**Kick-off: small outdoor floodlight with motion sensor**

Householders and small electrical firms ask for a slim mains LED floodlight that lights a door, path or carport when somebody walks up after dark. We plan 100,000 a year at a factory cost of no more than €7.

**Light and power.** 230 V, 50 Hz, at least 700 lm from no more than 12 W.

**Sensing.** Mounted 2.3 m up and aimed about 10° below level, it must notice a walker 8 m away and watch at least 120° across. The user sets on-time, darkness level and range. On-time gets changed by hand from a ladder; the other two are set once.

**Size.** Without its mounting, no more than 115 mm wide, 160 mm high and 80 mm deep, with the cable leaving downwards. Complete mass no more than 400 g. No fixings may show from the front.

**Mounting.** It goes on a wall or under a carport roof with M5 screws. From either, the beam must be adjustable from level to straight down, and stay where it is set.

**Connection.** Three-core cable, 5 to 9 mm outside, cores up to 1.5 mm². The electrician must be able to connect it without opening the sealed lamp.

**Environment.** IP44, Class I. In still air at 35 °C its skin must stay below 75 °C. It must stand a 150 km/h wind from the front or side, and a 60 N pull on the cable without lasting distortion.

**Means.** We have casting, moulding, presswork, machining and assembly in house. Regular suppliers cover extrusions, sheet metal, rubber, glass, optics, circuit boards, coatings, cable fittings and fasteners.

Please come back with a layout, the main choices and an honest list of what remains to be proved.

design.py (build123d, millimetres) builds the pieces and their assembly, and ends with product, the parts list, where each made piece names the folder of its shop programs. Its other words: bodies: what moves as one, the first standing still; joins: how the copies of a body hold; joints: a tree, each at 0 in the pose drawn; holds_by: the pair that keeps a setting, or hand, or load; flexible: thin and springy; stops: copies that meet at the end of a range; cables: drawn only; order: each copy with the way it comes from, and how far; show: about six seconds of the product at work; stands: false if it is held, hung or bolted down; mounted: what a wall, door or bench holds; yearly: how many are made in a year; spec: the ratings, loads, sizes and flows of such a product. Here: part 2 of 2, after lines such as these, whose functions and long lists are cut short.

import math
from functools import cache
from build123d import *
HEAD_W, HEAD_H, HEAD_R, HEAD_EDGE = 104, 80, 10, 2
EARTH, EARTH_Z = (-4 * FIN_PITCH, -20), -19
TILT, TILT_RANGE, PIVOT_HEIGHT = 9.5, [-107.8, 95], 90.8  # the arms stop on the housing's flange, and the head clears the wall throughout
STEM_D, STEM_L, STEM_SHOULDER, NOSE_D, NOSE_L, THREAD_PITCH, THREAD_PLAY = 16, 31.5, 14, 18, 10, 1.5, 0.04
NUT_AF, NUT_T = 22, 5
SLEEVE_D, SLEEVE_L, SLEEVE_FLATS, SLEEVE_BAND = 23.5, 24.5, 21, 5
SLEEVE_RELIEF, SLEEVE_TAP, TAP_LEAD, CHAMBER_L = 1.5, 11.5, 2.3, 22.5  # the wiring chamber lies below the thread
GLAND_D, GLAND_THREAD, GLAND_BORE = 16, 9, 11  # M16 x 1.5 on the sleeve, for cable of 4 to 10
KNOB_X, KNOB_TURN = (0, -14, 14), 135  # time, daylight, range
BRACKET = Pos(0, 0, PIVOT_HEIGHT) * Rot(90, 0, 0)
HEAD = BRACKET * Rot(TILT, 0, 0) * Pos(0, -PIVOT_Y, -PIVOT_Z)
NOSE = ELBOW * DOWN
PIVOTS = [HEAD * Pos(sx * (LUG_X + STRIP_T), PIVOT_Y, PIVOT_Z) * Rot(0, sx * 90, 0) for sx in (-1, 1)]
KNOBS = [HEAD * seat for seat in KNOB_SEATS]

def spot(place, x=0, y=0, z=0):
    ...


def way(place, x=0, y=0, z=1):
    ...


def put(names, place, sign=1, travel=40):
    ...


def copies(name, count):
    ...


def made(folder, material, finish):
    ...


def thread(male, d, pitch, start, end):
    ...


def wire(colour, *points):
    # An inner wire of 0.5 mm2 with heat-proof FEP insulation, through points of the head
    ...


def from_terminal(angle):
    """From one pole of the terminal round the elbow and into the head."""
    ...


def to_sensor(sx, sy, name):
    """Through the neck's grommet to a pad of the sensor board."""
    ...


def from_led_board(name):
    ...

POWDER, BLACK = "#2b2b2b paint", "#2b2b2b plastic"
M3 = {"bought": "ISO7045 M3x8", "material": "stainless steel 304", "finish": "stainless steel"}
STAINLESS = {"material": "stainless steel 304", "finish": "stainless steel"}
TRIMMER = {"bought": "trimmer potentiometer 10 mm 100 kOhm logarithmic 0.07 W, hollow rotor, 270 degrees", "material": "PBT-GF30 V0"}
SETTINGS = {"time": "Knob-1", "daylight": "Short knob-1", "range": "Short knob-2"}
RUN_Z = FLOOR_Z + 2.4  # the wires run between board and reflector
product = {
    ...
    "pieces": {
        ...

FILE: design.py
        "Lock nut": {"bought": "gland lock nut M16x1.5", "material": "PA6", "finish": BLACK, "threads": [thread(False, STEM_D, THREAD_PITCH, [0, 0, 0], [0, 0, NUT_T])]},
        "Sleeve seal": {"bought": "sealing washer for M18, 17.5 x 24.5 x 1.5", "material": "rubber EPDM", "finish": "black rubber"},

        "Terminal": {"bought": "3-pole push-in terminal insert, keyed, with two latches, 250 V 10 A 1.5 mm2", "material": "PA6 V0", "finish": "white plastic", "grams": 4},
        "Sleeve": {**made("sleeve", "PA6 V0", BLACK), "threads": [thread(False, NOSE_D, THREAD_PITCH, [0, 0, SLEEVE_RELIEF], [0, 0, SLEEVE_TAP]),
                                                                  thread(True, GLAND_D, THREAD_PITCH, [0, 0, SLEEVE_L + GLAND_THREAD], [0, 0, SLEEVE_L + 2])]},
        "Gland": {"bought": "cable gland cap nut M16x1.5", "material": "PA6", "finish": BLACK, "threads": [thread(False, GLAND_D, THREAD_PITCH, [0, 0, 1.5], [0, 0, GLAND_THREAD - 0.3])]},
        # Claw ring and bush are drawn as one, and the supply cable is the installer's
        "Gland bush": {"bought": "cable gland sealing bush with claw ring, M16, for cable 4 to 10 mm", "material": "rubber EPDM", "finish": "black rubber"},
        "Neck grommet": made("neck_grommet", "silicone", "grey rubber"),  # 40 Shore A
        "Neck washer": {"bought": "large washer ISO 7093 M3", **STAINLESS},
        "Sensor front": made("sensor_front", "PC V0", BLACK),
        "Sensor rear": made("sensor_rear", "PC V0", BLACK),
        "Box seal": {"bought": "closed-cell EPDM sponge cord 1.5 x 1.5", "material": "foam", "finish": "black rubber"},
        "Lens": {"bought": "PIR Fresnel lens foil 66 x 22.8 x 0.5, focal length 21.5, two rows of zones", "material": "HDPE", "finish": "#c4c6c8 plastic", "flexible": True},
        "Lens gasket": made("lens_gasket", "foam", "black rubber"),  # closed-cell EPDM, self-adhesive toward the hood
        "Lens retainer": made("lens_retainer", "PC V0", BLACK),
        "Retainer screw": {**M3, "bought": "TAPPING 2.2x6.5"},
        "Detector": {"bought": "digital pyroelectric detector, dual element, TO-5, 3.3 V", "material": "steel DC01", "finish": "nickel", "grams": 1},
        "Detector spacer": {"bought": "nylon spacer for TO-5, 9 x 8", "material": "PA6 V0", "finish": "white plastic"},
        "Sensor board": made("sensor_board", "FR4", "green plastic"),
        "Trimmer": {**TRIMMER, "finish": "black plastic"},
        "Trimmer rotor": {**TRIMMER, "finish": "white plastic"},
        "Knob O-ring": {"bought": "ORING 5x1.5", "material": "rubber EPDM"},
        "Knob": made("knob", "PC V0", BLACK),
        "Short knob": made("short_knob", "PC V0", BLACK),
        "Screw seal": {"bought": "nylon sealing washer 3.2 x 6 x 0.5", "material": "PA6", "finish": BLACK},
        "Sensor screw": {**M3, "bought": "TAPPING 2.9x13"},
    },
    "bodies": {
        "bracket": ["Bracket-1"],
        "head": [*(f"{name}-1" for name in ("Housing", "Frame", "Glass", "Glass seal", "Glass pad", "Reflector", "LED surround", "Thermal pad", "LED board", "Earth lug", "Earth screw",
                                            "Elbow", "Thread seal", "Lock nut", "Sleeve seal", "Terminal", "Sleeve", "Gland bush", "Gland", "Neck grommet", "Sensor front",
                                            "Sensor rear", "Box seal", "Lens", "Lens gasket", "Lens retainer", "Sensor board", "Detector", "Detector spacer")),
                 *(copy for name in ("Board screw", "Neck screw", "Neck washer", "Retainer screw", "Washer", "Spring washer", "Pivot bolt") for copy in copies(name, 2)),
                 *copies("Frame screw", 4), *copies("Sensor screw", 4), *copies("Toothed washer", 5), *copies("Screw seal", 4), *copies("Trimmer", 3), *copies("Knob O-ring", 3)],
        **{f"{name} knob": [knob, f"Trimmer rotor-{k}"] for k, (name, knob) in enumerate(SETTINGS.items(), 1)},
    },
    "joins": [["Glass pad-1", "Frame-1", "glue"], ["Lens gasket-1", "Sensor front-1", "glue"],  # self-adhesive
              ["Thermal pad-1", "Housing-1", "glue"], ["LED board-1", "Thermal pad-1", "glue"],
              ["Elbow-1", "Housing-1", "glue"],  # locking sealant in the thread
              ["Terminal-1", "Elbow-1", "snap"],
              *([part, "Sensor board-1", "solder"] for part in ("Detector-1", *copies("Trimmer", 3))),
              *([knob, f"Trimmer rotor-{k}", "snap"] for k, knob in enumerate(SETTINGS.values(), 1))],
    "joints": [{"name": "tilt", "type": "hinge", "on": "bracket", "moves": "head", "at": spot(BRACKET), "axis": [1, 0, 0], "range": TILT_RANGE, "holds_by": ["Bracket-1", "Housing-1"]},
               *({"name": name, "type": "hinge", "on": "head", "moves": f"{name} knob", "at": spot(place), "axis": way(place), "range": [-KNOB_TURN, KNOB_TURN],
                  "holds_by": [f"Trimmer-{k}", f"Trimmer rotor-{k}"]} for k, (name, place) in enumerate(zip(SETTINGS, KNOBS), 1))],
    "stops": [{"joint": "tilt", "at": end, "between": ["Bracket-1", "Housing-1"]} for end in TILT_RANGE],
    "cables": [
        wire("brown", *from_terminal(90), (-28, 9, RUN_Z), (-31.5, 3, RUN_Z), (-30.5, -5, RUN_Z), (-19, -12.5, RUN_Z), (-8, -13, RUN_Z), (-2, -15.5, RUN_Z), *to_sensor(-1, 1, "live")),
        wire("blue", *from_terminal(330), (-27, 13, RUN_Z + 1.8), (-33.3, 4, RUN_Z + 1), (-32, -6.5, RUN_Z), (-19, -14.5, RUN_Z), (-9, -15, RUN_Z), (-4, -19, RUN_Z), *to_sensor(-1, -1, "neutral")),
        # The earth wire is green and yellow
        wire("green", *from_terminal(210), (-33, 15, RUN_Z), (-36, 5, RUN_Z), (-35.5, -8, EARTH_Z + 1.9), (EARTH[0] - 6.4, EARTH[1] + 6.4, EARTH_Z + 1.9)),
        wire("red", *from_led_board("switched"), (24, -15.5, RUN_Z), (14, -15, RUN_Z), (8, -15, RUN_Z), (4, -19, RUN_Z), *to_sensor(1, -1, "switched")),
        wire("blue", *from_led_board("neutral"), (15, -13, RUN_Z), (8, -13, RUN_Z), (2, -15.5, RUN_Z), *to_sensor(1, 1, "neutral out")),
    ],
    "order": [
        {"put": ["Housing-1"]},
        {"group": "elbow", "steps": [{"put": ["Elbow-1"]}, put(["Lock nut-1"], HEAD), put(["Thread seal-1"], HEAD)]},
        put(["@elbow"], HEAD, -1),
        put(["Toothed washer-1"], HEAD), put(["Earth lug-1"], HEAD), put(["Earth screw-1"], HEAD),
        put(["Thermal pad-1"], HEAD), put(["LED board-1"], HEAD), put(["LED surround-1"], HEAD), put(copies("Board screw", 2), HEAD),
        {"group": "sensor front", "steps": [{"put": ["Sensor front-1"]}, *(put([name], HEAD, -1, 50) for name in ("Lens gasket-1", "Lens-1", "Lens retainer-1")),
                                            put(copies("Retainer screw", 2), HEAD, -1)]},
        put(["Neck grommet-1"], HEAD, -1), {"put": ["@sensor front"], "path": [way(HEAD, z=-5), way(HEAD, y=-80, z=0)]},
        put(copies("Neck washer", 2), HEAD, -1, 60), put(copies("Neck screw", 2), HEAD, -1, 60),
        {"group": "sensor board", "steps": [{"put": ["Sensor board-1"]}, put(["Detector spacer-1"], HEAD), put(["Detector-1"], HEAD),
                                            *(put([f"Trimmer-{k}", f"Trimmer rotor-{k}"], HEAD) for k in (1, 2, 3))]},
        {"group": "sensor rear", "steps": [{"put": ["Sensor rear-1"]}, put(["Box seal-1"], HEAD)]},
        put(["@sensor board"], HEAD, -1, 60), put(["@sensor rear"], HEAD, -1, 60), put(copies("Screw seal", 4), HEAD, -1, 60), put(copies("Sensor screw", 4), HEAD, -1, 60),
        put(copies("Knob O-ring", 3), KNOBS[0], -1), put(list(SETTINGS.values()), KNOBS[0], -1),
        put(["Reflector-1"], HEAD), put(["Glass seal-1"], HEAD), put(["Glass-1"], HEAD),
        {"group": "frame", "steps": [{"put": ["Frame-1"]}, put(["Glass pad-1"], HEAD, -1)]},
        put(["@frame"], HEAD), put(copies("Toothed washer", 5)[1:], HEAD, -1, 70), put(copies("Frame screw", 4), HEAD, -1, 70),
        *(put([name], NOSE, 1, 110) for name in ("Sleeve seal-1", "Terminal-1", "Sleeve-1", "Gland bush-1", "Gland-1")),
        put(["Bracket-1"], BRACKET, -1, 80),
        *(put([f"{name}-{k}"], place) for k, place in enumerate(PIVOTS, 1) for name in ("Washer", "Spring washer", "Pivot bolt")),
    ],
    "show": [{"move": {"tilt": 35}, "seconds": 1.2}, {"move": {"time": 135}, "seconds": 0.7}, {"move": {"daylight": -135, "range": 135}, "seconds": 0.7},
             {"light": True, "seconds": 1}, {"move": {"tilt": -25}, "seconds": 1.5}, {"move": {"tilt": 0}, "seconds": 1}],
    "stands": False,
    "mounted": ["Bracket-1"],
    "spec": {"volts": 230, "watts": 10, "ip": 44, "grams": 350, "size": [HEAD_W, None, None],
             # A wind of 150 km/h from the front and from the side, and the pull that a cable's anchorage must bear
             "loads": [{"on": "Frame-1", "newtons": 30, "way": [0, 1, 0]}, {"on": "Frame-1", "newtons": 12, "way": [1, 0, 0]}, {"on": "Gland-1", "newtons": 60, "way": way(NOSE)}]},
}
